**Hand-over after the visit: small humanoid competition robot**

The customer is a specialist maker that sells through hobby dealers to technical schools and robot clubs. They want a small servo-driven humanoid for walking and sparring contests. Teams build it themselves and repair it at the ringside with hand tools, so any joint drive must come out without soldering. Plan on 400 a year.

What it must do:
- Stand no taller than 380 mm and weigh no more than 1.6 kg with its battery.
- Each foot must pass the contest gauge, 110 by 75 mm.
- Stand on one foot, and squat so that the hips drop 50 mm. Hold either pose for 3 seconds.
- Turn each foot outward by 80 degrees, look to both sides, and raise each arm sideways through 150 degrees.
- Swing an unloaded joint through 60 degrees in 0.2 s.
- Carry 0.1 kg at either hand with the arm straight out. The hands push and prop; they need not grip.
- Run for 0.35 h at a mean 15 W from its own 6 V battery.

It plays stored motions. A computer or radio connects by a 3.5 mm three-pole plug. The battery must charge in place from the plain 9 V adapter that clubs already own, with a 3.5 x 1.35 mm plug.

It is used indoors on flat wooden rings, and it will fall from standing height, forwards and backwards, many times a day. Joints will jam against opponents and leads will get pinched. Neither may burn a wire, and a fall must not switch the robot off.

The maker has a general workshop with lathes, mills, saws, a laser, a press brake and printers. Its regular suppliers cover castings, mouldings, formed plastics, extrusions, springs, gears, plating and anodising, circuit boards and catalogue hardware.

---

**1. What the poses ask of a joint**

I size at the 1.6 kg limit.
- One foot: a leg is about 0.35 kg, which leaves 0.9 kg for the rest. With the hip's roll axis 26 mm from the midline and the raised leg 63 mm from that axis, the hip holds 9.81 x (0.9 x 0.026 + 0.35 x 0.063) = 0.45 N m.
- Squat by 50 mm: the knee stands about 54 mm ahead of the load line, so each knee holds 7.85 N x 0.054 m = 0.42 N m.
- Arm straight forward: 0.1 kg at 150 mm from the shoulder is 0.15 N m, and the arm itself adds about 0.08.

One digital servo covers all three: 45 g, 0.85 N m at stall, 0.3 N m for long periods, 350 degrees a second at 6 V. The arm load is continuous. The leg poses are not, so the stored motions limit their time. One type everywhere also means one spare in the box.

**2. Nineteen axes, because the feet must turn out**

Roll and pitch alone cannot turn a foot outward. Each leg therefore gets hip yaw, roll and pitch, a knee, and ankle pitch and roll. Each arm gets shoulder pitch and roll and an elbow, and the head gets yaw. That makes 12 + 6 + 1.

**3. Crossed servos that fold the leg back on itself**

At hip and ankle, two servos lie crossed on a 1 mm plate, so their axes are 21 + 1 = 22 mm apart. The hip's pitch axis lies above its roll axis, with the pitch servo inside the yoke. The ankle is the same block upside down. With the order reversed, each block would add 44 mm: 341 + 88 = 429 mm, over the limit. The same yoke serves hip and ankle, four to a robot.

Thigh and shin are 74 and 69.5 mm between axes. With the ankle at 60 degrees and the thigh at 54, the hips drop 74(1 - cos 54) + 69.5(1 - cos 60) = 65 mm.

**4. Forks where the load is, single horns elsewhere**

Fourteen joints sit in forks, 53 mm inside: the servo's horn drives one cheek, and an acetal hub turns on a shoulder screw in the other. The hub has 0.5 mm of end play, which takes up the error of the folds. Horn and hub have 9.8 mm bosses that centre the cheeks' 10 mm holes.

Head yaw, shoulder pitch and hip yaw hang on the output alone, by aluminium horns. The hip yaw also carries the leg's tilt and every landing, so an acetal ring lies round its horn, 0.15 mm under the torso floor. It bears when the leg tilts by about 0.15 / 14.2 rad, or 0.6 degrees.

**5. Folded aluminium frames**

The frames are 5052-H32 sheet, laser-cut, folded and anodised. Printed nylon, at roughly 1/40 of the stiffness, needs about 3.5 times the thickness for the same bending. That is some 30% heavier and makes each fork 5 mm wider. Milling from solid turns most of each fork into chips.

- Most frames are 1 mm. Yokes are 1.5 mm; I estimate that a stalled hip servo brings them to about half of yield, to be tested. Soles and visor are 1.2 mm, for knocks.
- Inside bends are one thickness. Slots in many folds ease bending.
- Where the torso's frames meet across a fold, the holes are 2.5 mm for M2 screws.
- Clinch nuts give thin sheet a lasting thread for repeated repairs.

**6. Feet that reach almost to the midline**

Each sole is 98 by 66.5 mm, and its inner edge lies 8 mm from the midline. The body's weight therefore needs little sideways sway before it is over one foot. The two soles stand 16 mm apart. Screw heads are sunk 0.3 mm so that the sole lies flat.

**7. Battery, and what happens in a jam**

Five NiMH cells give 6 V and 1.1 Ah: 6.6 Wh x 0.8 / 15 W = 0.35 h. Two lithium cells would be lighter, but they need a regulator down to 6 V and a balancing charger in place of the club's adapter.

Nineteen stalled servos ask for 19 x 1.5 = 28.5 A. A 10 A blade fuse guards the supply, and each output has its own resettable fuse for a pinched lead. The rocker switch works only the gates of two MOSFETs. A lip beneath it stands out further than the rocker and guards it in a fall on the back.

**8. One board, and leads with slack**

One controller with twenty outputs serves 19 servos and the eyes. Its headers are shrouded and keyed, so a plug cannot go in turned. The elbow leads, and the leg leads except the hip yaw's, enter the back through two 12 mm bushes and are tied there, which keeps a pull off the plugs. Knee and elbow leads are also tied to their frames. Each lead through a bush gets at least 20 mm more than its longest way.

**Making**
- Frames, brackets, soles, visor and chest cover: laser and press brake. The visor keeps a strut across its eye slot while it is folded, then the strut is milled away.
- Hubs: moulded acetal; 14 x 400 = 5,600 a year carries a simple two-plate mould. Pockets keep the walls even.
- Thrust rings: turned acetal, 800 a year, length held to 0.05 mm.
- Board cover: vacuum-formed 0.75 mm PETG with 15 degrees of draft.
- Label and hand inserts: cut PET film.
- Controller and eye board: FR4, assembled by a board supplier.
- Bought: servos, horns, battery, fuse, switch, sockets, plugs, bushes, ties, nuts and screws.

**Assembly and service**
1. The factory presses in clinch nuts and standoffs.
2. Mount the crossed pairs. Screw the holders to the thighs and upper arms, then mount the knee and elbow servos in them. Set each servo to neutral before its horn goes on.
3. Screw the soles to the ankle yokes, and hubs into the forks. Seat each fork on its horn, then put in the horn screws and the pivot screw.
4. Fit hip yaw servos, yokes and thrust rings to the torso, then the head, the legs, and the arms with their side plates.
5. Fit controller and back frame. Plug the leads in through the back window and tie them while sweeping each joint.
6. Fit board cover, battery and chest cover, then trim the neutral positions until both soles lie flat.

The battery is reached by two chest screws. A servo's plug is reached by the four screws of the board cover.

**Check against the brief**
- Height: met, 341 mm over the head's screws.
- Mass: estimated at 1.29 kg; to be weighed, since many small screws and long leads could add to it.
- Foot gauge: met, 98 by 66.5 mm.
- Foot turned out: met, 100 degrees, if the leg is swung out or lifted as it turns; with the feet side by side, its heel would strike the other sole. Arm raised: met, 170. Head: 90 each way.
- Squat: travel met, 65 mm. One-foot stand: 0.45 N m against 0.85 at stall. The 3-second hold is to be tested for both, because they exceed the 0.3 N m that a servo bears for long.
- Speed: met, 60 / 350 = 0.17 s unloaded.
- Hand load: motor torque met, 0.23 N m against 0.3. With the arm out sideways, the shoulder's single output also bears about 0.27 N m of tipping; that is to be tested.
- Running time: 0.35 h at a mean 15 W if the pack gives 80% of its charge, with nothing to spare; to be tested.
- 3.5 mm plug and charging in place: met. At 0.1 A a full charge takes about 16 hours, so a team needs a second pack on contest days.
- Jams, pinched leads and falls: to be tested. A single jammed servo draws 1.5 A, which opens no fuse, so the time that its winding bears this must be measured, and the controller made to release it sooner.
- Repair: met, with screwdrivers, cutters and new ties, and no soldering, though there are many 2 mm screws.
- 400 a year: met; only the hub needs an injection mould, and the board cover a simple forming tool.

Trade-offs I accept: there are no brakes, so the robot sinks when switched off. It has no tilt sensor, so it cannot correct for a push. Still open: limbs can reach one another, and only the stored motions keep them apart, so every motion must be checked for clashes before release.

design.py (build123d, millimetres) builds the pieces and their assembly, and ends with product, the parts list, where each made piece names the folder of its shop programs. Its other words: bodies: what moves as one, the first standing still; joins: how the copies of a body hold; joints: a tree, each at 0 in the pose drawn; holds_by: the pair that keeps a setting, or hand, or load; flexible: thin and springy; cables: drawn only; order: each copy with the way it comes from, and how far; show: about six seconds of the product at work; yearly: how many are made in a year; spec: the ratings, loads, sizes and flows of such a product; drives: what moves each axis; tools: tool points with their payload; balances: it walks, flies, swims or balances; tolerances: datums, sizes and fits that matter, by piece. Part 1 of 3:

FILE: design.py
"""Small competition humanoid: 19 servos in folded, blue anodised aluminium frames. Its front is -y, its left +x."""
import math

from build123d import *


# ---- Sheet
SHEET = 1.0
YOKE_SHEET = 1.5  # a stalled hip servo stresses its web to about half of yield
SOLE_SHEET = VISOR_SHEET = 1.2  # these take the knocks of a landing or a fall
FILM = 0.2
FOLD = 2 * SHEET  # from a fold's start to the outer face of its flange; the inside radius is one thickness
CLEAR_M2, TAP_M2, PILOT_M2, CLEAR_BOARD = 2.2, 2.0, 1.6, 2.7
WIDE_M2 = 2.5  # for screws whose place depends on a fold
HOLDER_SUNK, SOLE_SUNK = 0.1, 0.3  # of a small flat head under the face
HOLDER_SINK, SOLE_SINK = (3.2 + 2 * sunk for sunk in (HOLDER_SUNK, SOLE_SUNK))
CLINCH_HOLE, STANDOFF_HOLE = 3.8, 4.2  # for miniature self-clinching nuts M2 and standoffs M2.5
GRIP = 0.04  # of a contact on its post

# ---- Servo: z is the output axis, z = 0 midway between the cheeks that it carries
SERVO_L, SERVO_W = 43, 21
SERVO_BOTTOM, SERVO_TOP, SERVO_CAP = -20, 17, 19.7
SERVO_SEAMS = (-14, 10)
OFFSET = (SERVO_L - SERVO_W) / 2  # from the output axis to the middle of the case
# A case screw in each corner of top and bottom passes through that cap and grips the middle case. Where a bracket holds the servo, a longer one goes through
# bracket and cap in its place, and grips by 5. The other corners keep the servo's own screws, which are drawn only where their heads stand out
CORNER_X, CORNER_Y, CORNER_DEPTH = 18, 7, 7  # the depth counts from the seam
CASE_THREAD, CASE_SHANK = 6, 1.6  # a case screw's thread is rolled on its end only; the plain shank draws the cap down freely
CASE_HOLES = [(-OFFSET + x, y) for x in (-CORNER_X, CORNER_X) for y in (-CORNER_Y, CORNER_Y)]
CENTRE_DEPTH, PIVOT_DEPTH = 6.8, 5.5  # M3, in the output and opposite it
LEAD_Z, CORE = -17, 1.3
SPLINE_D, SPLINE_TEETH, SPLINE_FOOT, SPLINE_TOP = 5.9, 25, 17, 24.3  # standard 25T servo spline
SPAN = 26.5  # to the inner face of a cheek
HALF = SPAN + SHEET
HORN_D, HORN_CIRCLE, PIVOT_HOLE, HORN_NECK = 20, 16, 10, 10
HORN_T, METAL_HORN_T = 4, 3  # screws hold by two diameters in acetal, by one and a half in aluminium
HORN_HOLES = [(HORN_CIRCLE / 2 * x, HORN_CIRCLE / 2 * y) for x, y in ((1, 0), (0, 1), (-1, 0), (0, -1))]
SPIGOT_D, HORN_SPIGOT, HUB_SPIGOT, LEAD_IN = PIVOT_HOLE - 0.2, 0.6, 0.9, 0.3  # horn and hub centre the cheeks
RECESS_D, CENTRE_SEAT = 7.4, SPLINE_TOP + 1.4  # room for the centre screw's head
PIVOT_D, PIVOT_L, PIVOT_PLAY, END_PLAY = 4, 6, 0.2, 0.5  # the hub floats on a shoulder screw, and so takes up the fork's width
HUB_RECESS = SPAN + SERVO_BOTTOM - PIVOT_L + END_PLAY  # under the face that the cheek lies on
HUB_POCKET_AT, HUB_POCKET_W, HUB_POCKET_ARC, HUB_POCKET_DEPTH, HUB_ROUND = 6.9, 3, 28, 2.7, 0.4

# ---- Black brackets: a servo lies on the plate, between two flanges that its corner screws pass through
BRACKET_IN = -SERVO_BOTTOM  # to a flange's inner face, which leaves 0.3 over the servo's cap
BRACKET_FOLD, BRACKET_STRIP, BRACKET_SLOTS, BRACKET_SLOT = 31, 5, 7, 1.8
CROSS_WINDOW, HOLDER_WINDOW = (27, 27, 6), (25, 22, 3)
HOLDER_SCREWS = [(x, y) for x in (-2, -14) for y in (-15, 15)]  # from the servo's axis

# ---- Distances between the axes
PAIR = SERVO_W + SHEET  # between the crossed servos of a shoulder, hip or ankle
LEG_X = 37
YOKE, THIGH, SHIN = 48, 74, 69.5
UPPER_ARM, HAND = 62, 66
TORSO_X = 48  # inner faces of the side plates
SHOULDER_Y, SHOULDER_Z, NECK_Z = -4, 76, 95

# ---- Limb frames. Outlines are rows (x, z, radius): lines tangent to these circles, anticlockwise; a negative radius is hollow
EYE = HORN_D / 2
YOKE_X = (OFFSET - 15.5, OFFSET + 15.5)
YOKE_FOLD = YOKE - 2 * YOKE_SHEET
YOKE_CHEEK = [(YOKE_X[0], YOKE_FOLD, 0), (YOKE_X[0], 43.5, 0), (-11, 30, -12), (0, 0, EYE), (-13.5, 35, 40), (YOKE_X[1], YOKE_FOLD, 0)]
YOKE_WINDOW = [(9.5, 38.5, 2.3), (-5, 29, -12.2), (5.3, 14.5, 2.3), (9.3, 12.7, 2.6), (4.5, 32, 15), (17.2, 38.5, 2.3)]
YOKE_HOLE_D, YOKE_HOLE_Y = 8, 15.5
FOLD_SLOT, FOLD_MARK, FOLD_MARK_AT = 11, 1.5, 4  # a slot in the middle of a fold, and a small hole near each end
ARM_X, ARM_BRIDGE_TOP, ARM_BRIDGE_WINDOW = (-3, 29), -29, (34, 9)
ARM_END = SERVO_W / 2 + SHEET - UPPER_ARM
BRIDGE_GAP = 0.3
ARM_EDGE = ARM_X[1] - SHEET - BRIDGE_GAP
ARM_CHEEK = [(0, 0, EYE), (0, -6, EYE), (-23, -42, -20), (ARM_X[0], ARM_END + FOLD, 0), (ARM_EDGE, ARM_END + FOLD, 0), (ARM_EDGE, ARM_BRIDGE_TOP, 0), (3.5, 1, 9)]
ARM_WINDOW = [(1, -15.5, 2.5), (7, -39.5, 2.5), (18, -39.5, 2.5), (10.5, -31, 10), (9, -11.5, 3)]
THIGH_X, THIGH_BRIDGE_TOP, THIGH_BRIDGE_WINDOW = (-3.5, 20), -33, (36, 15)
THIGH_END = SERVO_W / 2 + SHEET - THIGH
THIGH_EDGE = THIGH_X[1] - SHEET - BRIDGE_GAP
THIGH_CHEEK = [(0, 0, EYE), (-10, -3, 6), (-10, -15, 6), (-21, -41, -20), (THIGH_X[0], -55, 0), (THIGH_X[0], THIGH_END + FOLD, 0),
               (THIGH_EDGE, THIGH_END + FOLD, 0), (THIGH_EDGE, THIGH_BRIDGE_TOP, 0), (18, -22, -8)]
THIGH_WINDOWS = [[(1.5, -16.5, 2.5), (-8.5, -12, 2.3), (1, -23.5, 2.5)], [(9, -35.5, 3.5), (9, -51, 3.5)]]
SHIN_FRONT, SHIN_BRIDGE, SHIN_BRIDGE_WINDOW = 21, (-38, -21.5), (35, 7.5)
SHIN_CHEEK = [(0, 0, EYE), (-24.5, -23.5, -22), (-7, -58, 8), (-7, -68, 8), (0, -SHIN, EYE), (35, -62, -25),
              (SHIN_FRONT - FOLD, SHIN_BRIDGE[0], 0), (SHIN_FRONT - FOLD, SHIN_BRIDGE[1], 0), (3, -1, EYE)]
SHIN_WINDOWS = [[(8.5, -15, 3.5), (9, -19, 4)], [(9.5, -34.5, 3.8), (-5.5, -55, 4), (4, -47, 3.5)]]
HAND_WEB_AT, HAND_WEB_LEAN, HAND_WEB_L, HAND_WEB_WINDOW = (28.5, -22), 20, 49, (39, 40)
HAND_FOLD_SLOTS = [(5, 19), (30, 44)]
HAND_INNER = [(20, -7, 7.5), (0, 0, EYE), (-6.5, -13, -4), (3, -28, 10), (-1.5, -67.5, 3.5), (5.5, -68, 3)]
HAND_WINDOW = [(17, -9, 5), (9.5, -11.5, 4.5), (9.5, -28, 10), (4, -54.5, 3.3), (12, -19, 10)]
INSERT_SIZE = (47, 30)
SOLE_X, SOLE_Y, SOLE_RIM = (-18, 48.5), (-56, 42), 7
SOLE_WAVE = [(20, -18.5, 30), (-5, 68.5, -60), (-33, -17.5, 30)]
SOLE_WINDOWS = [[(-9, -47.5, 0.8), (31, -47.5, 0.8), (18.5, -31.5, 0.8), (-3, -31.5, 0.8)],
                [(37.5, -33.5, 0.8), (37.5, 27, 0.8), (28.7, 20.7, 1.5), (28.7, -22.7, 1.5)],
                [(-3, 29, 0.8), (24, 29, 0.8), (30, 33.5, 0.8), (-7, 33.5, 0.8)],
                [(-6.5, -15, 1.6), (-6.5, 15, 1.6)]]

# ---- Head: z = 0 on the face of its horn
VISOR_Y, VISOR_FRONT, VISOR_CHEEK, VISOR_WING = -31, 31.5, 12, 43
VISOR_ROOF = SPAN - SERVO_BOTTOM  # its underside
VISOR_TOP, ROOF_FOLD = VISOR_ROOF + 0.5, VISOR_ROOF - VISOR_SHEET
VISOR_CHIN = [(8, 7.8), (VISOR_FRONT / 2, 11)]
VISOR_POINT, VISOR_JAW = 7.2, 15
VISOR_SLOT, VISOR_SLOT_DIP, VISOR_SLOT_END = (28.5, 38), 26.5, 6
ROOF_W, ROOF_STEP = 25, -9
EYE_X, EYE_Z = 10.16, 33  # eight pitches of 2.54 apart
PITCH = 2.54
EYE_BOARD, EYE_BOARD_RADIUS, EYE_BOARD_UP = (42, 20), 1, 1.5
EYE_BOARD_Y, EYE_BRACKET_W = -21.5, 19
EYE_SCREW_X, EYE_SCREW_Y, EYE_SCREW_Z = 5.5, -15, 40.3
EYE_BOARD_SCREWS = [(x, EYE_SCREW_Z - EYE_Z) for x in (-EYE_SCREW_X, EYE_SCREW_X)]
ROOF_SCREWS = [(x, EYE_SCREW_Y) for x in (-EYE_SCREW_X, EYE_SCREW_X)]
EYE_GRID = [(i * PITCH, j * PITCH) for i in range(-7, 8) for j in (-2, -1, 0, 1) if abs(i) not in (3, 4, 5) or j == -2]
EYE_HEADER = (-16.5, 6.5)  # on the back
EYE_PINS = [(EYE_HEADER[0] + k * PITCH, EYE_HEADER[1]) for k in (1, 0, -1)]  # open, 6 V, ground: left to right from behind, as a JR plug has them
PCB = 1.6

# ---- Torso: z = 0 on the faces of the hip yaw horns
FLOOR_Z = SPAN - SERVO_CAP - SHEET  # each hip yaw horn is seated on the end of its spline, so the centre screw (0.5 N m) clamps nothing else
FLOOR_STEP, FLOOR_CORNER, YAW_HOLE = -11.5, (36, -27.5), HORN_NECK + 1
RING_PLAY = 0.15  # under the floor: the ring runs free, and bears when the leg tilts by 0.6 degrees
RING_L = FLOOR_Z - RING_PLAY
RING_D, RING_BORE, RING_RECESS = 29, HORN_D + 0.2, (23.6, 3.8)  # between hip yoke and floor; the recess clears the servo's screws
WALL_Y, WALL_TOP, WALL_RADIUS = SERVO_W / 2 + SHEET, 94, 2.5
WALL_WINDOWS = [(3, 41, 15, 35), (17, 41, 46, 74), (27, 41, 85, 91)], (-12.5, 12.5, 42, 90)  # on each side, and in the middle
TAB = 8.5
WAIST, WAIST_END = 4.5, 12  # between its two nuts, a long flange of the wall or the back frame is only a stiffening lip
FLOOR_TAB, FLOOR_TAB_TOP, FLOOR_SCREW, EAR = (-26, -13), 29, (-31, 24), 3.3  # the tabs are the battery's end stops, and their screws pass in front of it
WALL_SCREWS = [(18, 15), (18, 86)]
BACK_SCREWS = [(34, 28), (34, 86)]
NECK_SCREWS, NECK_SIDE_SCREW = [(-21, 88), (21, 88)], (-11, 89)
NECK_FRONT, NECK_LIP, NECK_TAB, NECK_SIDE_TAB, NECK_WINDOW = -18, 6, 14, 8, (15, 41, -12, 4)
SIDE_OUTLINE = [(-26, 8.5, 2), (36, 8.5, 2), (36, 94, 2), (-27, 92, 4), (-41, 73, 5), (-38, 41, 5)]
SIDE_WINDOWS = [[(-18, 15, 3), (10, 15, 3), (10, 57, 3), (-34, 53, 3), (-32, 41, 3)], [(-21, 65, 3), (-21, 86, 3), (-25, 86, 3), (-37, 71, 3), (-36, 64, 3)],
                [(26, 18, 4.5), (26, 80, 4.5)]]
DECK_Z, DECK_FRONT, DECK_SLOT, DECK_SLOT_FRONT = 98, -30.5, 23, -26
DECK_WINDOW = [(27, -17, 3), (35, -17, 3), (35, 25, 3), (28, 25, 3), (24, 6, 3)]
SHOULDER_LEAD_X, DECK_GAP = 28.5, (9, 22)  # the gap lies behind the shoulder leads, so that the cover slides off past them
CHEST_W, CHEST_WAIST = 102, 98
CHEST_FOLDS, CHEST_FACETS = (47.5, 49, 19), (30, 34.5, 38)
CHEST_SCREW, CHEST_NOTCH = (43, 33.5), (32, 2)
GRILLE_SLOTS, GRILLE_W = [(4.5, 11, 9), (7.2, 14.5, 16.5), (10, 17.2, 15), (13.5, 19.2, 8)], 2.2
GRILLE_HOLES, GRILLE_D = [(17, 8.5), (17, 22)], 3
LABEL_SIZE = (68, 30)
BACK_Y, BACK_Z, BACK_EAR = 40, (10, 102), 27
TONGUE_X, TONGUE_W, TONGUE_L = 38, 8, 4
REST_X = 17  # the deck's inner tongues
BACK_WINDOW, BACK_WINDOW_Z = (74, 56), 63  # lets the controller, its plugs and a driver for its screws pass straight
GUARD = (42, 10)  # a lip under the switch, which stands out further than the rocker
BUSH_AT, BUSH_HOLE, BUSH_BORE, BUSH_D, BUSH_LIP = (33, 21), 16, 12, 18.3, 2  # guards the leg and elbow leads
TIE_BUNDLE, TIE_W, TIE_T, TIE_HEAD = 9, 3.6, 1.2, (6.4, 6.2, 4.6)
LEAD_TIE_RAIL, LEAD_TIE_W, LEAD_TIE_T, LEAD_TIE_HEAD = 7.7, 2.5, 1, (3.6, 4.4, 4.4)  # round a knee or elbow lead and the rail beside a cheek's window
KNEE_TIE, ELBOW_TIE, ELBOW_TIE_LEAN = (1.8, -37), (0.2, -37), 13  # in the middle of that rail
COVER_SIZE, COVER_RISE, COVER_DRAFT, COVER_SHEET, COVER_HOLE = (90, 64), 8, 15, 0.75, 2.4
COVER_SCREWS = [(x, y) for x in (-41.5, 41.5) for y in (-27.5, 27.5)]
SWITCH_AT, SWITCH_RIM, SWITCH_CUT = (0, 21), (21, 15, 2), (19.2, 13)  # a 21 x 15 rocker switch and its cut-out
SWITCH_DEPTH, SWITCH_TILT, SWITCH_TABS, SWITCH_TAB = 12.5, 10, (0, 7), (0.8, 4.8, 7.5)
JACK_AT, JACK_HOLE, JACK_BODY, JACK_NECK = (-17, 21), 6.2, (9, 10.5, 10), (6, 4.5)  # 3.5 mm jack for the PC or radio
JACK_TAGS, JACK_TAG, JACK_NUT = [(-2.8, 3.6), (2.8, 3.6), (0, -5.4)], (1.2, 0.3, 3.5), (8, 1.8)
JACK_BORE, JACK_REACH = 3.6, 14  # for a 3.5 mm plug
CHARGE_AT, CHARGE_HOLE, CHARGE_NECK, CHARGE_FLANGE, CHARGE_NUT = (17, 21), 8.2, (8, 12), (10.2, 1.5), (10, 2)  # socket for the charger
CHARGE_MOUTH, CHARGE_PIN, CHARGE_TAGS, CHARGE_TAG = (3.9, 9), 1.3, [(0, 0), (0, -2.6)], (1.6, 0.3, 5)  # for a 3.5 x 1.35 DC plug
BATTERY, BATTERY_Y = (85, 17, 29), -19.5  # five 2/3A cells side by side
PAD = (5, 12, 18)  # foam, squeezed 0.5 between each end of the battery and its stop
STRAP_W, STRAP_T = 8, 0.8
FUSE_HOLDER, FUSE_X = (22, 8, 10), 20
FUSE, FUSE_BLADE, FUSE_PITCH = (10.9, 3.6, 8.8), (2.8, 0.8, 7.5), 8.1  # mini blade fuse, ISO 8820-3
WRAP_TOP, WRAP_LEAN, WRAP_L, WRAP_D, WRAP_WALL, WRAP_TURNS = (86, 48, -22), 17, 60, 9.9, 0.5, 6
WRAP_END, SHORT_WRAP_TURNS = 90, 2  # the elbow's lead leaves the bundle, and a short length holds the leg's leads below it
WRAP_PITCH = WRAP_L / (WRAP_TURNS + 1)

# ---- Controller, seen from behind
BOARD, BOARD_RADIUS, BOARD_Z, STANDOFF = (70, 46), 1.5, 60, 4
BOARD_HOLES = [(x, y) for x in (-31.5, 31.5) for y in (-19.5, 19.5)]
CHANNELS, SERVO_HEADER_AT = 10, (22, 3)  # one header on each side
CHANNEL_Y = [SERVO_HEADER_AT[1] + (k - (CHANNELS - 1) / 2) * PITCH for k in range(CHANNELS)]
PIN, PIN_HOLE, PIN_TAIL, PIN_OUT, HEADER_BASE, SHROUD, SHROUD_WALL = 0.64, 1.0, 3, 6, 2.54, 9, 1
PLUG, PLUG_L, PLUG_BEVEL, PLUG_PLAY = (3 * PITCH + 0.2, PITCH - 0.1), 14, 0.8, 0.1  # JR servo plug
INLET_AT, INLET, INLET_L, INLET_PITCH, INLET_PIN, INLET_TAIL, INLET_HOLE = (0, 17), (5.2, 10.2), 10.7, 5, 2, 1.5, 1.8  # XT30, on the underside
INLET_WALL, INLET_DEPTH, BATTERY_PLUG_L = 0.6, 6.5, 8
PANEL_AT, PANEL_POLES, PANEL_PITCH, PANEL_PIN, PANEL_HOLE = (0, -18.5), 7, 2, 0.5, 0.75  # JST PH, for switch, jack and charging socket
PANEL_BODY, PANEL_H, PANEL_BASE, PANEL_WALL, PANEL_PLUG_L = (-7.95, 7.95, -2.8, 1.7), 6, 1.5, 0.5, 6.8
PANEL_PINS = [((k - (PANEL_POLES - 1) / 2) * PANEL_PITCH, 0) for k in range(PANEL_POLES)]

# ---- Axes: name, link before, link after, place on the link before, direction, range from the straight stance
# A range is the controller's, within the servo's 180 and what the joint's own frames allow. The stored motions must keep limb from limb: the knee folds
# past 90 only in a squat, the elbow past 90 only with the arm spread, and a leg or foot swings inward only where the other isn't
SIDES = {"right": -1, "left": 1}
AXES = [("head yaw", "torso", "head", (0, 0, NECK_Z), (0, 0, 1), (-90, 90))]
for side, s in SIDES.items():
    AXES += [(f"{side} {name}", before if before == "torso" else f"{side} {before}", f"{side} {after}", at, way, span) for name, before, after, at, way, span in (
        ("shoulder pitch", "torso", "shoulder", (s * (TORSO_X + SHEET), SHOULDER_Y, SHOULDER_Z), (-1, 0, 0), (-30, 150)),
        ("shoulder roll", "shoulder", "upper arm", (s * (SPAN + OFFSET), OFFSET, -PAIR), (0, -s, 0), (0, 170)),
        ("elbow", "upper arm", "hand", (0, 0, -UPPER_ARM), (0, s, 0), (-20, 140)),  # outward, the hand's heel meets the upper arm at 31
        ("hip yaw", "torso", "hip yoke", (s * LEG_X, 0, 0), (0, 0, s), (-45, 100)),
        ("hip roll", "hip yoke", "hip", (-s * OFFSET, 0, -YOKE), (0, -s, 0), (-20, 25)),  # outward, the thigh's eye meets the yoke at 29
        ("hip pitch", "hip", "thigh", (s * OFFSET, -OFFSET, PAIR), (-1, 0, 0), (-45, 100)),
        ("knee", "thigh", "shin", (0, 0, -THIGH), (1, 0, 0), (0, 120)),
        ("ankle pitch", "shin", "ankle", (0, 0, -SHIN), (-1, 0, 0), (-60, 60)),
        ("ankle roll", "ankle", "foot", (-s * OFFSET, OFFSET, PAIR), (0, -s, 0), (-70, 25)))]  # as the hip roll, upside down

POSE = {"head yaw": 0,
        "right shoulder pitch": 75, "right shoulder roll": 12, "right elbow": 1.5, "left shoulder pitch": 74, "left shoulder roll": 18.5, "left elbow": 9,
        "right hip yaw": 0, "right hip roll": -0.5, "right hip pitch": 0, "right knee": 18, "right ankle pitch": 13.5, "right ankle roll": -8,
        "left hip yaw": 0, "left hip roll": -1.5, "left hip pitch": -4.5, "left knee": 6.5, "left ankle pitch": 5.5, "left ankle roll": 9.5}


def link_frames(pose):
    """Each link's frame, with the left sole flat on the floor."""
    frames = {"torso": Location()}
    for name, before, after, at, way, _ in AXES:
        frames[after] = frames[before] * Pos(at) * Location((0, 0, 0), way, pose[name])
    floor = Pos(LEG_X - OFFSET, 0, YOKE + SOLE_SHEET) * frames["left foot"].inverse()
    return {link: floor * frame for link, frame in frames.items()}


# ---------------------------------------------------------------- Sketch and sheet-metal features
UP = (Align.CENTER, Align.CENTER, Align.MIN)
DOWN = (Align.CENTER, Align.CENTER, Align.MAX)


def outline(circles):
    """A face bounded by arcs on these circles and the lines tangent to them."""
    lines = []
    for (x0, y0, r0), (x1, y1, r1) in zip(circles, circles[1:] + circles[:1]):
        turn = math.atan2(y1 - y0, x1 - x0) - math.acos((r0 - r1) / math.hypot(x1 - x0, y1 - y0))
        out = Vector(math.cos(turn), math.sin(turn))
        lines.append((Vector(x0, y0) + out * r0, Vector(x1, y1) + out * r1))
    with BuildSketch() as face:
        with BuildLine():
            for (start, end), (following, _) in zip(lines, lines[1:] + lines[:1]):
                Line(start, end)
                if (following - end).length > 1e-4:
                    TangentArc(end, following, tangent=end - start)
        make_face()
    return face.sketch


def area(x0, x1, y0, y1, radius=0, mode=Mode.ADD):
    with Locations(((x0 + x1) / 2, (y0 + y1) / 2)):
        if radius:
            RectangleRounded(abs(x1 - x0), abs(y1 - y0), radius, mode=mode)
        else:
            Rectangle(abs(x1 - x0), abs(y1 - y0), mode=mode)


def holes(points, diameter):
    with Locations(*points):
        Circle(diameter / 2, mode=Mode.SUBTRACT)


def horn_pattern(x=0, y=0):
    holes([(x, y)], PIVOT_HOLE)
    holes([(x + u, y + v) for u, v in HORN_HOLES], CLEAR_M2)


def tab(width, length, radius=2):
    """A flange that starts at a fold, with its free corners rounded."""
    return outline([(-width / 2, 0, 0), (width / 2, 0, 0), (width / 2 - radius, length - radius, radius), (radius - width / 2, length - radius, radius)])


def waisted_tab(width):
    with BuildSketch() as flange:
        add(tab(width, TAB))
        area(WAIST_END - width / 2, width / 2 - WAIST_END, WAIST, 2 * TAB, 3, Mode.SUBTRACT)
    return flange.sketch


def flipped(circles):
    return [(-x, y, r) for x, y, r in reversed(circles)]


def panel(plane, sketch, thickness=SHEET):
    extrude(plane.location * sketch, amount=thickness, dir=plane.z_dir)


def fold_axis(plane, start, end, angle, thickness):
    lift = 2 * thickness if angle > 0 else -thickness
    a, b = (plane.from_local_coords((*p, lift)) for p in (start, end))
    return Axis(a, (a - b) if angle > 0 else (b - a))


def flange_plane(plane, start, end, angle, thickness=SHEET):
    """The plane of the flange that is folded from the edge start-end (the panel lies to its left), toward the panel's normal if the
    angle is positive. Its origin is the middle of the fold's end, and its y leads away from the fold."""
    axis = fold_axis(plane, start, end, angle, thickness)
    a, b = (plane.from_local_coords((*p, 0)) for p in (start, end))
    turned = lambda v: v.rotate(Axis((0, 0, 0), axis.direction), abs(angle))
    return Plane(axis.position + turned((a + b) / 2 - axis.position), x_dir=a - b, z_dir=turned(plane.z_dir))


def fold(plane, start, end, angle=90, slots=(), thickness=SHEET):
    """Adds that fold, less its slots (from, to along the edge), and gives the flange's plane."""
    a, b = (plane.from_local_coords((*p, 0)) for p in (start, end))
    along, up = (b - a).normalized(), plane.z_dir * thickness
    marks = [0, *(mark for slot in slots for mark in slot), (b - a).length]
    for p, q in zip(marks[::2], marks[1::2]):
        section = Face(Wire.make_polygon([a + along * p, a + along * q, a + along * q + up, a + along * p + up]))
        revolve(section, fold_axis(plane, start, end, angle, thickness), abs(angle))
    return flange_plane(plane, start, end, angle, thickness)


def middle_slot(length, slot=FOLD_SLOT):
    return [((length - slot) / 2, (length + slot) / 2)]


def fold_marks(length):
    return [(along - FOLD_MARK / 2, along + FOLD_MARK / 2) for along in (FOLD_MARK_AT, length - FOLD_MARK_AT)]


def cheeks(web, x0, x1, edge, windows, pivots, slots=(), small_holes=(), thickness=SHEET):
    """Two like cheeks, folded from a web, that take a horn on one side and an idler hub on the other."""
    root = SPAN - thickness
    fold(web, (x0, -root), (x1, -root), slots=sorted(slots), thickness=thickness)
    fold(web, (x1, root), (x0, root), slots=sorted(slots), thickness=thickness)
    with BuildSketch() as cheek:
        add(outline(edge))
        for window in windows:
            add(outline(window), mode=Mode.SUBTRACT)
        for pivot in pivots:
            horn_pattern(*pivot)
        if small_holes:
            holes(small_holes, CLEAR_M2)
    for offset in (SPAN, -SPAN - thickness):
        panel(Plane.XZ.offset(offset), cheek.sketch, thickness)


def servo_flange(plate, start, end):
    """A perforated fold and a strip for two corner screws of a servo. The strip's ends reach past the fold, and give as the screws are drawn up."""
    pitch, axis = (BRACKET_FOLD + BRACKET_SLOT) / (BRACKET_SLOTS + 1), SERVO_W / 2 - SHEET
    with BuildSketch() as strip:
        with Locations((0, BRACKET_STRIP / 2)):
            SlotOverall(2 * CORNER_X + BRACKET_STRIP, BRACKET_STRIP)
        holes([(s * CORNER_X, axis - CORNER_Y) for s in (-1, 1)], WIDE_M2)
        holes([(s * OFFSET, axis) for s in (-1, 1)], HORN_NECK + 1)
    panel(fold(plate, start, end, slots=[(k * pitch - BRACKET_SLOT, k * pitch) for k in range(1, BRACKET_SLOTS + 1)]), strip.sketch)


# ---------------------------------------------------------------- Limbs
def make_yoke():
    """Hangs from a hip yaw horn; upside down, it stands on a sole."""
    web, width = Plane((0, 0, YOKE), x_dir=(1, 0, 0), z_dir=(0, 0, -1)), YOKE_X[1] - YOKE_X[0]
    with BuildPart() as yoke:
        with BuildSketch(web):
            area(*YOKE_X, YOKE_SHEET - SPAN, SPAN - YOKE_SHEET)
            horn_pattern(OFFSET, 0)
            holes([(OFFSET, -YOKE_HOLE_Y), (OFFSET, YOKE_HOLE_Y)], YOKE_HOLE_D)
        extrude(amount=YOKE_SHEET)
        cheeks(web, *YOKE_X, YOKE_CHEEK, [YOKE_WINDOW], [(0, 0)], middle_slot(width) + fold_marks(width), thickness=YOKE_SHEET)
    return yoke.part


def box_frame(end, reach, edge, windows, bridge_top, bridge_window, end_window):
    """An end plate that carries the holder of the next servo, with two cheeks and a windowed bridge folded up from it."""
    plate, back, front = Plane.XY.offset(end), reach[0], reach[1] - FOLD
    inner = HALF - FOLD - SHEET
    with BuildPart() as frame:
        with BuildSketch(plate):
            area(back, front - SHEET, FOLD - HALF, HALF - FOLD)
            area(back, front, -inner, inner)
            holes([(-x, y) for x, y in HOLDER_SCREWS], CLINCH_HOLE)
            holes([((back + front) / 2, 0)], end_window)
        extrude(amount=SHEET)
        cheeks(plate, back, front - SHEET, edge, windows, [(0, 0)], middle_slot(front - SHEET - back, 8) + fold_marks(front - SHEET - back))
        height = bridge_top - end - FOLD
        with BuildSketch(fold(plate, (front, -inner), (front, inner), slots=middle_slot(2 * inner, 2))):
            area(-HALF, HALF, 0, height, 0.8)
            with Locations((0, height / 2 + 0.5)):
                RectangleRounded(*bridge_window, 3, mode=Mode.SUBTRACT)
        extrude(amount=SHEET)
    return frame.part


def make_upper_arm():
    return box_frame(ARM_END, ARM_X, ARM_CHEEK, [ARM_WINDOW], ARM_BRIDGE_TOP, ARM_BRIDGE_WINDOW, 18)


def make_thigh():
    return box_frame(THIGH_END, THIGH_X, THIGH_CHEEK, THIGH_WINDOWS, THIGH_BRIDGE_TOP, THIGH_BRIDGE_WINDOW, 12)


def make_shin():
    web = Plane((SHIN_FRONT, 0, 0), x_dir=(0, 0, 1), z_dir=(-1, 0, 0))
    with BuildPart() as shin:
        with BuildSketch(web):
            area(*SHIN_BRIDGE, FOLD - HALF, HALF - FOLD)
            with Locations((sum(SHIN_BRIDGE) / 2, 0)):
                RectangleRounded(*reversed(SHIN_BRIDGE_WINDOW), 3, mode=Mode.SUBTRACT)
        extrude(amount=SHEET)
        cheeks(web, *SHIN_BRIDGE, SHIN_CHEEK, SHIN_WINDOWS, [(0, 0), (0, -SHIN)], fold_marks(SHIN_BRIDGE[1] - SHIN_BRIDGE[0]))
    return shin.part


LEAN = math.radians(HAND_WEB_LEAN)
HAND_WEB = Plane((HAND_WEB_AT[0], 0, HAND_WEB_AT[1]), x_dir=(-math.sin(LEAN), 0, -math.cos(LEAN)), z_dir=(-math.cos(LEAN), 0, math.sin(LEAN)))


def make_hand():
    fold_ends = [HAND_WEB.from_local_coords((along, 0, FOLD)) for along in (HAND_WEB_L, 0)]
    with BuildPart() as hand:
        with BuildSketch(HAND_WEB):
            area(0, HAND_WEB_L, FOLD - HALF, HALF - FOLD)
            with Locations((HAND_WEB_L / 2, 0)):
                RectangleRounded(*HAND_WEB_WINDOW, 3, mode=Mode.SUBTRACT)
                holes([(s * (HAND_WEB_L + HAND_WEB_WINDOW[0]) / 4, 0) for s in (-1, 1)], FOLD_MARK)
        extrude(amount=SHEET)
        cheeks(HAND_WEB, 0, HAND_WEB_L, HAND_INNER + [(p.X, p.Z, 0) for p in fold_ends], [HAND_WINDOW], [(0, 0)], HAND_FOLD_SLOTS, [(0, -HAND)])
    return hand.part


def film(size):
    with BuildPart() as sheet:
        with BuildSketch():
            RectangleRounded(*size, 0.5)
        extrude(amount=FILM)
    return sheet.part


def make_hand_insert():
    return film(INSERT_SIZE)


def make_left_sole():
    rim = 2 * SOLE_SHEET
    inner, outer = SOLE_X[0] + rim, SOLE_X[1] - rim
    with BuildPart() as sole:
        with BuildSketch():
            area(inner, outer, *SOLE_Y)
            for window in SOLE_WINDOWS:
                add(outline(window), mode=Mode.SUBTRACT)
            holes([(OFFSET, -YOKE_HOLE_Y), (OFFSET, YOKE_HOLE_Y)], YOKE_HOLE_D)
        extrude(amount=SOLE_SHEET)
        with Locations(Plane((OFFSET, 0, 0), z_dir=(0, 0, -1))):
            with Locations(*HORN_HOLES):
                CounterSinkHole(CLEAR_M2 / 2, SOLE_SINK / 2, counter_sink_angle=90)
        outer_rim = fold(Plane.XY, (outer, SOLE_Y[0]), (outer, SOLE_Y[1]), thickness=SOLE_SHEET)
        panel(outer_rim, tab(SOLE_Y[1] - SOLE_Y[0], SOLE_RIM - rim, 3), SOLE_SHEET)
        fold(Plane.XY, (inner, SOLE_Y[1]), (inner, SOLE_Y[0]), thickness=SOLE_SHEET)
        panel(Plane.YZ.offset(SOLE_X[0]), outline([(SOLE_Y[0], rim, 0), (SOLE_Y[1], rim, 0), *SOLE_WAVE]), SOLE_SHEET)
    return sole.part


def make_right_sole():
    with BuildPart() as sole:
        add(make_left_sole())
        mirror(about=Plane.YZ, mode=Mode.REPLACE)
    return sole.part


CROSS_PLATE = Plane.XY.offset(-SHEET / 2)


def make_cross_bracket():
    """Lies between two crossed servos, and has a pair of flanges for each."""
    edge, half = BRACKET_IN - SHEET, BRACKET_FOLD / 2
    underside = Plane((0, 0, SHEET / 2), x_dir=(0, 1, 0), z_dir=(0, 0, -1))
    with BuildPart() as bracket:
        with BuildSketch(CROSS_PLATE) as plate:
            Rectangle(2 * edge - FOLD, 2 * edge - FOLD)
            chamfer(plate.vertices(), edge - SHEET - half)
            Rectangle(2 * edge, BRACKET_FOLD)
            Rectangle(BRACKET_FOLD, 2 * edge)
            RectangleRounded(*CROSS_WINDOW, mode=Mode.SUBTRACT)
        extrude(amount=SHEET)
        for side in (CROSS_PLATE, underside):
            for s in (-1, 1):
                servo_flange(side, (s * edge, -s * half), (s * edge, s * half))
    return bracket.part


def make_servo_holder():
    """Holds a knee or elbow servo to the end plate of its frame; x = 0 lies on the servo's axis."""
    edge, half = BRACKET_IN - SHEET, BRACKET_FOLD / 2
    with BuildPart() as holder:
        with BuildSketch():
            with Locations((-OFFSET, 0)):
                Rectangle(BRACKET_FOLD, 2 * edge)
                RectangleRounded(*HOLDER_WINDOW, mode=Mode.SUBTRACT)
        extrude(amount=SHEET)
        with Locations(*[(x, y, SHEET) for x, y in HOLDER_SCREWS]):
            CounterSinkHole(CLEAR_M2 / 2, HOLDER_SINK / 2, counter_sink_angle=90)
        for s in (-1, 1):
            servo_flange(Plane.XY, (s * half - OFFSET, s * edge), (-s * half - OFFSET, s * edge))
    return holder.part


def make_idler_hub():
    """Is screwed into a cheek and turns on the pivot screw; z = 0 is the face that the cheek lies on."""
    bore, draft = (PIVOT_D + PIVOT_PLAY) / 2, 0.05
    with BuildPart() as hub:
        with BuildSketch(Plane.XZ) as section:
            Polygon((RECESS_D / 2 + draft, -HUB_SPIGOT), (SPIGOT_D / 2 - LEAD_IN, -HUB_SPIGOT), (SPIGOT_D / 2, LEAD_IN - HUB_SPIGOT), (SPIGOT_D / 2, 0), (HORN_D / 2, 0),
                    (HORN_D / 2 - 2 * draft, HORN_T - LEAD_IN), (HORN_D / 2 - 2 * draft - LEAD_IN, HORN_T), (bore, HORN_T),
                    (bore, HUB_RECESS + LEAD_IN), (bore + LEAD_IN, HUB_RECESS), (RECESS_D / 2, HUB_RECESS), align=None)
            fillet(section.vertices().sort_by_distance((RECESS_D / 2, HUB_RECESS, 0))[0], HUB_ROUND)
            holes([(SPIGOT_D / 2 + HUB_ROUND, 0)], 2 * HUB_ROUND)  # a round relief at the spigot's foot
        revolve(axis=Axis.Z)
        with BuildSketch(Plane.XY.offset(HORN_T)):  # pockets between the screw bosses keep the walls even
            with PolarLocations(0, len(HORN_HOLES), 45):
                SlotArc(Edge.make_circle(HUB_POCKET_AT, start_angle=-HUB_POCKET_ARC / 2, end_angle=HUB_POCKET_ARC / 2), HUB_POCKET_W)
        extrude(amount=-HUB_POCKET_DEPTH, taper=2, mode=Mode.SUBTRACT)
        fillet(hub.edges().filter_by_position(Axis.Z, HORN_T - HUB_POCKET_DEPTH - 0.01, HORN_T - HUB_POCKET_DEPTH + 0.01), 0.6)
        with Locations(*HORN_HOLES):
            Hole(PILOT_M2 / 2)
    return hub.part


def make_thrust_ring():
    """Lies on the yoke, round a hip yaw horn. It meets the floor as the servo's output gives, and takes the leg's tilt and a landing off the spline."""
    with BuildPart() as ring:
        Cylinder(RING_D / 2, RING_L, align=UP)
        with Locations((0, 0, RING_L)):
            CounterBoreHole(RING_BORE / 2, RING_RECESS[0] / 2, RING_RECESS[1])
        ends = ring.edges().filter_by(GeomType.CIRCLE).group_by(Axis.Z)
        chamfer(ends[0] + ends[-1], LEAD_IN)
    return ring.part


# ---------------------------------------------------------------- Head
def make_visor():
    face, half = Plane((0, VISOR_Y, 0), x_dir=(-1, 0, 0), z_dir=(0, 1, 0)), VISOR_FRONT / 2
    low, slot = VISOR_CHIN[-1][1], VISOR_SLOT
    front, rear = VISOR_Y + 2 * VISOR_SHEET, SERVO_L - SERVO_W / 2
    with BuildPart() as visor:
        with BuildSketch(face):
            Polygon((0, VISOR_POINT), *VISOR_CHIN, (half, slot[0]), (0, VISOR_SLOT_DIP), align=None)
            Polygon((0, slot[1]), (half, slot[1]), (half, VISOR_TOP), (ROOF_W / 2 + 1, ROOF_FOLD), (0, ROOF_FOLD), align=None)
        extrude(amount=VISOR_SHEET)
        fold(face, (half, low), (half, VISOR_TOP), 45, [(slot[0] - low, slot[1] - low)], VISOR_SHEET)
        cheek = flange_plane(face, (half, -1), (half, 1), 45, VISOR_SHEET)  # its -x is up
        with BuildSketch(cheek):
            Polygon((-VISOR_TOP, 0), (-low, 0), (-VISOR_JAW, VISOR_CHEEK), (-VISOR_TOP, VISOR_CHEEK), align=None)
            add(outline([(-slot[1], 0, 0), (-slot[0], 0, 0), (-slot[0] - 2, VISOR_SLOT_END - 1, 1), (1 - slot[1], VISOR_SLOT_END - 1, 1)]), mode=Mode.SUBTRACT)
        extrude(amount=VISOR_SHEET)
        wing = fold(cheek, (-VISOR_JAW, VISOR_CHEEK), (-VISOR_TOP, VISOR_CHEEK), 45, thickness=VISOR_SHEET)
        panel(wing, tab(VISOR_TOP - VISOR_JAW, VISOR_WING, 3), VISOR_SHEET)
        mirror(about=Plane.YZ)
        fold(face, (ROOF_W / 2, ROOF_FOLD), (-ROOF_W / 2, ROOF_FOLD), thickness=VISOR_SHEET)
        with BuildSketch(Plane.XY.offset(VISOR_ROOF)):
            with Locations((0, front)):
                add(tab(ROOF_W, ROOF_STEP - front))
            area(-SERVO_W / 2, SERVO_W / 2, front, rear, 1.5)
            holes([(y, -x) for x, y in CASE_HOLES], CLEAR_M2)
            holes([(0, 0), (0, 2 * OFFSET)], PIVOT_HOLE)
            holes(ROOF_SCREWS, CLEAR_M2)
        extrude(amount=VISOR_SHEET)
    return visor.part


def make_eye_bracket():
    top, front = VISOR_ROOF, EYE_BOARD_Y + FOLD
    seat = Plane((0, 0, top), x_dir=(-1, 0, 0), z_dir=(0, 0, -1))
    with BuildPart() as bracket:
        with BuildSketch(seat):
            with Locations((0, front)):
                add(tab(EYE_BRACKET_W, -SERVO_W / 2 - 0.8 - front))
            holes(ROOF_SCREWS, CLINCH_HOLE)
        extrude(amount=SHEET)
        with BuildSketch(fold(seat, (-EYE_BRACKET_W / 2, front), (EYE_BRACKET_W / 2, front))):
            add(tab(EYE_BRACKET_W, TAB))
            holes([(x, top - FOLD - EYE_SCREW_Z) for x in (-EYE_SCREW_X, EYE_SCREW_X)], CLINCH_HOLE)
        extrude(amount=SHEET)
    return bracket.part


def make_eye_board():
    """Perforated; the origin lies midway between the two LEDs."""
    with BuildPart() as board:
        with BuildSketch():
            with Locations((0, EYE_BOARD_UP)):
                RectangleRounded(*EYE_BOARD, EYE_BOARD_RADIUS)
            holes(EYE_BOARD_SCREWS, CLEAR_M2)
            holes([(x + lead, 0) for x in (-EYE_X, EYE_X) for lead in (-PITCH / 2, PITCH / 2)], 0.9)
            holes(EYE_GRID + EYE_PINS, PIN_HOLE)
        extrude(amount=PCB)
    return board.part


# ---------------------------------------------------------------- Torso
DECK = Plane((0, 0, DECK_Z), x_dir=(-1, 0, 0), z_dir=(0, 0, -1))
BROW = flange_plane(DECK, (-1, DECK_FRONT), (1, DECK_FRONT), CHEST_FOLDS[0])
BREAST = flange_plane(BROW, (1, CHEST_FACETS[0]), (-1, CHEST_FACETS[0]), CHEST_FOLDS[1])
BELLY = flange_plane(BREAST, (1, CHEST_FACETS[1]), (-1, CHEST_FACETS[1]), CHEST_FOLDS[2])
WALL = Plane.XZ.offset(-WALL_Y - SHEET)
BACK = Plane.XZ.offset(-BACK_Y)
YAW_SCREWS = [(s * (LEG_X + x), y) for s in (-1, 1) for x, y in CASE_HOLES]
STANDOFFS = [(x, BOARD_Z + y) for x, y in BOARD_HOLES]


def make_chest_cover():
    """A deck and three facets. Two tongues hook into the back frame and two rest on it; two screws hold the lower edge."""
    top, waist, rear = CHEST_W / 2, CHEST_WAIST / 2, BACK_Y - SHEET - BRIDGE_GAP
    with BuildPart() as cover:
        with BuildSketch(DECK):
            add(outline([(-top, DECK_FRONT, 0), (top, DECK_FRONT, 0), (waist - 2, rear - 2, 2), (2 - waist, rear - 2, 2)]))
            area(-DECK_SLOT / 2, DECK_SLOT / 2, DECK_SLOT_FRONT, 2 * rear, 3, Mode.SUBTRACT)
            for window in (DECK_WINDOW, flipped(DECK_WINDOW)):
                add(outline(window), mode=Mode.SUBTRACT)
            for s in (-1, 1):
                area(s * SHOULDER_LEAD_X - DECK_GAP[0] / 2, s * SHOULDER_LEAD_X + DECK_GAP[0] / 2, DECK_GAP[1], BACK_Y, mode=Mode.SUBTRACT)
                with Locations((s * TONGUE_X, rear), (s * REST_X, rear)):
                    add(tab(TONGUE_W, TONGUE_L))
        extrude(amount=SHEET)
        with BuildSketch(fold(DECK, (-top, DECK_FRONT), (top, DECK_FRONT), CHEST_FOLDS[0])):
            area(-top, top, 0, CHEST_FACETS[0])
            for s in (-1, 1):
                holes([(s * x, y) for x, y in GRILLE_HOLES], GRILLE_D)
                for x, y, length in GRILLE_SLOTS:
                    with Locations((s * x, y)):
                        SlotOverall(length, GRILLE_W, rotation=-s * 45, mode=Mode.SUBTRACT)
        extrude(amount=SHEET)
        with BuildSketch(fold(BROW, (top, CHEST_FACETS[0]), (-top, CHEST_FACETS[0]), CHEST_FOLDS[1], fold_marks(CHEST_W))):
            edge = [(top, 0), (top, CHEST_FACETS[1] / 3), (waist, CHEST_FACETS[1] - 5), (waist, CHEST_FACETS[1])]
            Polygon(*edge, *[(-x, y) for x, y in reversed(edge)], align=None)
            with Locations(*[(s * (waist - FOLD_MARK_AT), CHEST_FACETS[1]) for s in (-1, 1)]):
                Rectangle(FOLD_MARK, FOLD_MARK, mode=Mode.SUBTRACT)
        extrude(amount=SHEET)
        with BuildSketch(fold(BREAST, (waist, CHEST_FACETS[1]), (-waist, CHEST_FACETS[1]), CHEST_FOLDS[2], fold_marks(CHEST_WAIST))):
            add(tab(CHEST_WAIST, CHEST_FACETS[2]))
            with Locations((0, CHEST_FACETS[2])):
                RectangleRounded(CHEST_NOTCH[0], 2 * CHEST_NOTCH[1], 1, mode=Mode.SUBTRACT)
            holes([(s * CHEST_SCREW[0], CHEST_SCREW[1]) for s in (-1, 1)], WIDE_M2)
        extrude(amount=SHEET)
    return cover.part


def make_label():
    return film(LABEL_SIZE)

def make_torso_frame():
    """The wall carries the controller. The floor carries both hip yaw servos and the battery, bears on the thrust rings, and ends in two lips for the chest cover."""
    floor, edge, foot, wide = Plane.XY.offset(FLOOR_Z), TORSO_X - FOLD, FLOOR_Z + FOLD, TORSO_X - BRIDGE_GAP
    lip_angle = 180 - sum(CHEST_FOLDS)
    screw = BELLY.from_local_coords((0, CHEST_SCREW[1], SHEET))
    rise = (screw.Z - FLOOR_Z) / math.sin(math.radians(lip_angle))
    setback = FOLD * math.tan(math.radians(lip_angle / 2))
    front, seat = screw.Y + rise * math.cos(math.radians(lip_angle)) + setback, rise - setback
    battery_front, gap = BATTERY_Y - BATTERY[1] / 2, STRAP_W / 2 + 0.5
    flange = (foot + 2, WALL_TOP - 2)
    stop = outline([(FLOOR_TAB[0], foot, 0), (FLOOR_TAB[1], foot, 0), (FLOOR_TAB[1] - 2, FLOOR_TAB_TOP - 2, 2), (*FLOOR_SCREW, 4), (FLOOR_TAB[0], foot + 8, 0)])
    with BuildPart() as frame:
        with BuildSketch(WALL):
            area(-edge + SHEET, edge - SHEET, foot, WALL_TOP)
            area(-edge, edge, *flange)
            holes(NECK_SCREWS, WIDE_M2)
            holes(STANDOFFS, STANDOFF_HOLE)
            area(*WALL_WINDOWS[1], WALL_RADIUS, Mode.SUBTRACT)
            for s in (-1, 1):
                for x0, x1, z0, z1 in WALL_WINDOWS[0]:
                    area(s * x0, s * x1, z0, z1, WALL_RADIUS, Mode.SUBTRACT)
        extrude(amount=SHEET)
        for s in (-1, 1):
            panel(fold(WALL, *[(s * edge, z) for z in flange[::s]], -90), waisted_tab(flange[1] - flange[0]))
        fold(WALL, (SHEET - edge, foot), (edge - SHEET, foot))
        with BuildSketch(floor):
            area(-wide, wide, FLOOR_STEP, WALL_Y - SHEET, 1)
            area(SHEET - edge, edge - SHEET, FLOOR_CORNER[1], FLOOR_STEP)
            area(-FLOOR_CORNER[0], FLOOR_CORNER[0], front, FLOOR_STEP)
            area(-edge, edge, *FLOOR_TAB)
            holes([(s * LEG_X, 0) for s in (-1, 1)], YAW_HOLE)
            holes(YAW_SCREWS, CLEAR_M2)
            area(-gap, gap, BATTERY_Y + BATTERY[1] / 2, 0, 0.5, Mode.SUBTRACT)
            area(-gap, gap, front, battery_front, mode=Mode.SUBTRACT)
        extrude(amount=SHEET)
        for s in (-1, 1):
            fold(floor, *[(s * edge, y) for y in FLOOR_TAB[::s]])
            panel(Plane.YZ.offset(s * (TORSO_X - SHEET / 2) - SHEET / 2), stop)
            middle = (gap + FLOOR_CORNER[0]) / 2
            with BuildSketch(fold(floor, *[(x, front) for x in sorted((s * gap, s * FLOOR_CORNER[0]))], lip_angle)):  # its x is the robot's -x
                area(s * (middle - gap), s * (middle - CHEST_SCREW[0]), 0, seat + EAR)
                area(s * (middle - CHEST_SCREW[0] + EAR + 1), s * (middle - wide), seat - EAR, seat + EAR, 1)
                holes([(s * (middle - CHEST_SCREW[0]), seat)], CLINCH_HOLE)
            extrude(amount=SHEET)
        with Locations(*[Plane.YZ.location * Pos(p) for p in WALL_SCREWS + [FLOOR_SCREW]]):
            Hole(CLINCH_HOLE / 2)
    return frame.part


def make_side_plate():
    """Takes a shoulder horn. Its x is the robot's y."""
    with BuildPart() as plate:
        with BuildSketch():
            add(outline(SIDE_OUTLINE))
            for window in SIDE_WINDOWS:
                add(outline(window), mode=Mode.SUBTRACT)
            horn_pattern(SHOULDER_Y, SHOULDER_Z)
            holes([*WALL_SCREWS, *BACK_SCREWS, FLOOR_SCREW, NECK_SIDE_SCREW], WIDE_M2)
        extrude(amount=SHEET)
    return plate.part


def make_neck_bridge():
    """Takes the head's horn. Its lip and its tabs to the side plates carry a knock on the head."""
    top, front, rear = Plane((0, 0, NECK_Z), x_dir=(-1, 0, 0), z_dir=(0, 0, -1)), NECK_FRONT + FOLD, WALL_Y - FOLD
    edge, side = TORSO_X - FOLD, [NECK_SIDE_SCREW[0] + s * NECK_SIDE_TAB / 2 for s in (-1, 1)]
    with BuildPart() as bridge:
        with BuildSketch(top):
            area(SHEET - edge, edge - SHEET, front, rear)
            area(-edge, edge, *side)
            area(-EYE, EYE, 0, WALL_Y + SHEET, 2)
            horn_pattern()
            for s in (-1, 1):
                area(s * NECK_WINDOW[0], s * NECK_WINDOW[1], *NECK_WINDOW[2:], 3, Mode.SUBTRACT)
        extrude(amount=SHEET)
        panel(fold(top, (SHEET - edge, front), (edge - SHEET, front)), tab(2 * (edge - SHEET), NECK_LIP))
        tabs = [((x + NECK_TAB / 2, rear), (x - NECK_TAB / 2, rear), NECK_TAB, z) for x, z in NECK_SCREWS]
        tabs += [(*[(s * edge, y) for y in side[::s]], NECK_SIDE_TAB, NECK_SIDE_SCREW[1]) for s in (-1, 1)]
        for start, end, width, z in tabs:
            with BuildSketch(fold(top, start, end)):
                add(tab(width, TAB))
                holes([(0, NECK_Z - FOLD - z)], CLINCH_HOLE)
            extrude(amount=SHEET)
    return bridge.part


def make_back_frame():
    edge, flange = TORSO_X - FOLD, (BACK_SCREWS[0][1] - 6, BACK_SCREWS[1][1] + 6)
    with BuildPart() as frame:
        with BuildSketch(BACK):
            area(-edge, edge, *BACK_Z, 2)
            area(-BACK_EAR, BACK_EAR, DECK_Z - SHEET, BACK_Z[1] + 5, 2, Mode.SUBTRACT)
            with Locations((0, BACK_WINDOW_Z)):
                RectangleRounded(*BACK_WINDOW, 5, mode=Mode.SUBTRACT)
            holes([(x, BACK_WINDOW_Z + z) for x, z in COVER_SCREWS], CLINCH_HOLE)
            with Locations(SWITCH_AT):
                Rectangle(*SWITCH_CUT, mode=Mode.SUBTRACT)
            holes([JACK_AT], JACK_HOLE)
            holes([CHARGE_AT], CHARGE_HOLE)
            for s in (-1, 1):
                holes([(s * BUSH_AT[0], BUSH_AT[1])], BUSH_HOLE)
                with Locations((s * TONGUE_X, DECK_Z - SHEET)):  # the deck's tongue rests on the slot's lower edge
                    Rectangle(TONGUE_W + 1, SHEET + 0.4, align=(Align.CENTER, Align.MIN), mode=Mode.SUBTRACT)
        extrude(amount=SHEET)
        for s in (-1, 1):
            panel(fold(BACK, *[(s * edge, z) for z in flange[::s]]), waisted_tab(flange[1] - flange[0]))
        panel(fold(BACK, (-GUARD[0] / 2, BACK_Z[0]), (GUARD[0] / 2, BACK_Z[0]), -90), tab(GUARD[0], GUARD[1] - SHEET, 4))
        with Locations(*[Plane.YZ.location * Pos(p) for p in BACK_SCREWS]):
            Hole(CLINCH_HOLE / 2)
    return frame.part


def cover_dome(grow):
    """The bulge of the board cover, grown outward from its inner face."""
    with BuildPart() as dome:
        with BuildSketch():
            RectangleRounded(BACK_WINDOW[0] + 2 * grow, BACK_WINDOW[1] + 2 * grow, 7 + grow)
        extrude(amount=COVER_RISE + grow, taper=COVER_DRAFT)
        fillet(dome.edges().group_by(Axis.Z)[-1], 3 + grow)
    return dome.part


def make_board_cover():
    with BuildPart() as cover:
        with BuildSketch():
            RectangleRounded(*COVER_SIZE, 0.6)
            holes(COVER_SCREWS, COVER_HOLE)
        extrude(amount=COVER_SHEET)
        add(cover_dome(COVER_SHEET))
        add(cover_dome(0), mode=Mode.SUBTRACT)
    return cover.part


SERVO_PINS = {s: [(s * (SERVO_HEADER_AT[0] + pole * PITCH), y) for y in CHANNEL_Y for pole in (-1, 0, 1)] for s in (-1, 1)}


def make_controller():
    with BuildPart() as board:
        with BuildSketch():
            RectangleRounded(*BOARD, BOARD_RADIUS)
            holes(BOARD_HOLES, CLEAR_BOARD)
            holes(SERVO_PINS[-1] + SERVO_PINS[1], PIN_HOLE)
            holes([(INLET_AT[0], INLET_AT[1] + s * INLET_PITCH / 2) for s in (-1, 1)], INLET_HOLE)
            holes([(PANEL_AT[0] + x, PANEL_AT[1]) for x, _ in PANEL_PINS], PANEL_HOLE)
        extrude(amount=PCB)
    return board.part


# ---------------------------------------------------------------- Bought parts
def make_servo_case():
    with BuildPart() as case:
        with Locations((-OFFSET, 0, SERVO_BOTTOM)):
            Box(SERVO_L, SERVO_W, SERVO_TOP - SERVO_BOTTOM, align=UP)
        fillet(case.edges(), 1.1)
        with BuildSketch(Plane.XY.offset(SERVO_TOP - 1)):
            with Locations((-OFFSET, 0)):
                RectangleRounded(SERVO_L - 0.8, SERVO_W - 0.8, 8)
        extrude(amount=SERVO_CAP - SERVO_TOP + 1, taper=6)
        chamfer(case.edges().group_by(Axis.Z)[-1], 0.6)
        with Locations(*[(x, y, SERVO_CAP) for x, y in CASE_HOLES]):
            Cylinder(2.3, SERVO_CAP - SERVO_TOP, align=DOWN)
        for z in SERVO_SEAMS:
            with BuildSketch(Plane.XY.offset(z)):
                with Locations((-OFFSET, 0)):
                    Rectangle(SERVO_L + 1, SERVO_W + 1)
                    RectangleRounded(SERVO_L - 0.4, SERVO_W - 0.4, 1, mode=Mode.SUBTRACT)
            extrude(amount=0.3, mode=Mode.SUBTRACT)
        with Locations((-2 * OFFSET, 0, SERVO_CAP)):
            Cylinder(7.2, 0.2, align=DOWN, mode=Mode.SUBTRACT)  # recess of the type plate
        with Locations((0, 0, SERVO_CAP)):
            Cylinder(SPLINE_D / 2 + 0.05, SERVO_CAP - SPLINE_FOOT + 0.05, align=DOWN, mode=Mode.SUBTRACT)
        for z, seam, way in zip((SERVO_BOTTOM, SERVO_CAP), SERVO_SEAMS, (UP, DOWN)):
            with Locations(*[(x, y, z) for x, y in CASE_HOLES]):
                Cylinder(CLEAR_M2 / 2, abs(seam - z), align=way, mode=Mode.SUBTRACT)
                Cylinder(PILOT_M2 / 2, abs(seam - z) + CORNER_DEPTH, align=way, mode=Mode.SUBTRACT)
        with Locations((0, 0, SERVO_BOTTOM)):
            Cylinder(1.5, PIVOT_DEPTH, align=UP, mode=Mode.SUBTRACT)
        with Locations((SERVO_W / 2, 0, LEAD_Z)):
            Box(3, 3 * CORE + 0.8, CORE + 0.8, mode=Mode.SUBTRACT)  # where the lead comes out
    return case.part


def spline():
    with BuildSketch() as teeth:
        Polygon(*[Vector(SPLINE_D / 2 - 0.25 * (k % 2), 0).rotate(Axis.Z, 180 * k / SPLINE_TEETH) for k in range(2 * SPLINE_TEETH)], align=None)
    return teeth.sketch


def make_servo_output():
    with BuildPart() as shaft:
        with Locations((0, 0, SPLINE_FOOT)):
            Cylinder(SPLINE_D / 2 + 0.01, SERVO_CAP - SPLINE_FOOT, align=UP)
        panel(Plane.XY.offset(SERVO_CAP), spline(), SPLINE_TOP - SERVO_CAP)
        with Locations((0, 0, SPLINE_TOP)):
            Hole(1.5, CENTRE_DEPTH)
    return shaft.part


def horn(thickness, screw_hole):
    foot, top = SERVO_CAP + 0.5, SPAN + HORN_SPIGOT
    with BuildPart() as disc:
        with Locations((0, 0, SPAN)):
            Cylinder(HORN_D / 2, thickness, align=DOWN)
            chamfer(disc.edges().filter_by(GeomType.CIRCLE), LEAD_IN)
            Cylinder(HORN_NECK / 2, SPAN - foot, align=DOWN)
            Cylinder(SPIGOT_D / 2, HORN_SPIGOT, align=UP)
            chamfer(disc.edges().group_by(Axis.Z)[-1], LEAD_IN)
            with Locations(*HORN_HOLES):
                Hole(screw_hole / 2)
        with Locations((0, 0, top)):
            CounterBoreHole(1.6, RECESS_D / 2, top - CENTRE_SEAT)
        extrude(Pos(0, 0, foot) * spline(), amount=SPLINE_TOP - foot, dir=(0, 0, 1), mode=Mode.SUBTRACT)
    return disc.part


def make_servo_horn():
    return horn(HORN_T, PILOT_M2)


def make_metal_horn():
    """For the axes that hang on the output alone."""
    return horn(METAL_HORN_T, TAP_M2)


def screw(diameter, length, head, height):
    with BuildPart() as part:
        Cylinder(head / 2, height, align=UP)
        chamfer(part.edges().group_by(Axis.Z)[-1], 0.45 * height, 0.12 * head)
        Cylinder(diameter / 2, length, align=DOWN)
        with Locations((0, 0, height)):
            for turn in (0, 90):
                Box(diameter, diameter / 4, 0.7 * height, rotation=(0, 0, turn), align=DOWN, mode=Mode.SUBTRACT)
    return part.part


SCREWS = {"Centre screw": (3, 6, 6.9, 1.3), "Horn screw": (2, 5, 3.5, 0.6), "Frame screw": (2, 4, 3.5, 0.6), "Board screw": (2.5, 5, 5, 2.1),
          "Head screw": (2, 12, 4, 1.6), "Sunk screw": (2, 4, 3, 0.6), "Pivot screw": (3, PIVOT_L + 4, 6.5, 1.3),
          "Top case screw": (2, 16, 3.5, 0.6), "Bottom case screw": (2, 12, 3.5, 0.6)}


def make_centre_screw():
    return screw(*SCREWS["Centre screw"])


def make_horn_screw():
    return screw(*SCREWS["Horn screw"])


def case_screw(diameter, length, head, height):
    with BuildPart() as part:
        add(screw(diameter, length, head, height))
        with BuildSketch():
            Circle(diameter)
            Circle(CASE_SHANK / 2, mode=Mode.SUBTRACT)
        extrude(amount=CASE_THREAD - length, mode=Mode.SUBTRACT)
    return part.part


def make_top_case_screw():
    return case_screw(*SCREWS["Top case screw"])


def make_bottom_case_screw():
    return case_screw(*SCREWS["Bottom case screw"])


def make_frame_screw():
    return screw(*SCREWS["Frame screw"])


def make_pivot_screw():
    with BuildPart() as part:
        add(screw(*SCREWS["Pivot screw"]))
        Cylinder(PIVOT_D / 2, PIVOT_L, align=DOWN)
    return part.part


def make_board_screw():
    return screw(*SCREWS["Board screw"])


def make_head_screw():
    return case_screw(*SCREWS["Head screw"])


def make_sunk_screw():
    diameter, length, head, height = SCREWS["Sunk screw"]
    with BuildPart() as part:
        Cylinder(head / 2, height, align=DOWN)
        chamfer(part.edges().group_by(Axis.Z)[0], (head - diameter) / 2)
        Cylinder(diameter / 2, length, align=DOWN)
        for turn in (0, 90):
            Box(0.8 * diameter, diameter / 4, height, rotation=(0, 0, turn), align=DOWN, mode=Mode.SUBTRACT)
    return part.part


def nut(across_flats, height, bore):
    with BuildPart() as part:
        with BuildSketch():
            RegularPolygon(across_flats / 2, 6, major_radius=False, rotation=30)
            Circle(bore / 2, mode=Mode.SUBTRACT)
        extrude(amount=height)
    return part.part


def make_sole_nut():
    return nut(4, 1, TAP_M2)


def make_clinch_nut():
    with BuildPart() as part:
        Cylinder(2.8, 1.4, align=UP)
        chamfer(part.edges().group_by(Axis.Z)[-1], 0.2)
        Cylinder(CLINCH_HOLE / 2 + 0.02, 0.9, align=DOWN)
        Hole(TAP_M2 / 2)
    return part.part


def make_standoff():
    with BuildPart() as post:
        Cylinder(STANDOFF_HOLE / 2, STANDOFF, align=UP)
        Hole(SCREWS["Board screw"][0] / 2)
    return post.part


def make_eye_led():
    with BuildPart() as led:
        Cylinder(2.9, 1, align=UP)
        Cylinder(2.5, 8.6, align=UP)
        fillet(led.edges().group_by(Axis.Z)[-1], 2.4)
        with GridLocations(PITCH, 1, 2, 1):
            Box(0.5, 0.5, PCB + 1, align=DOWN)
    return led.part


def posts(across, along):
    with Locations((0, 0, -PIN_TAIL)):
        with GridLocations(PITCH, PITCH, across, along):
            Box(PIN, PIN, PIN_TAIL + HEADER_BASE + PIN_OUT, align=UP)


def plug_section(grow=0):
    with BuildSketch() as section:
        Rectangle(PLUG[0] + 2 * grow, PLUG[1] + 2 * grow)
        chamfer(section.vertices().group_by(Axis.Y)[-1], PLUG_BEVEL)
    return section.sketch
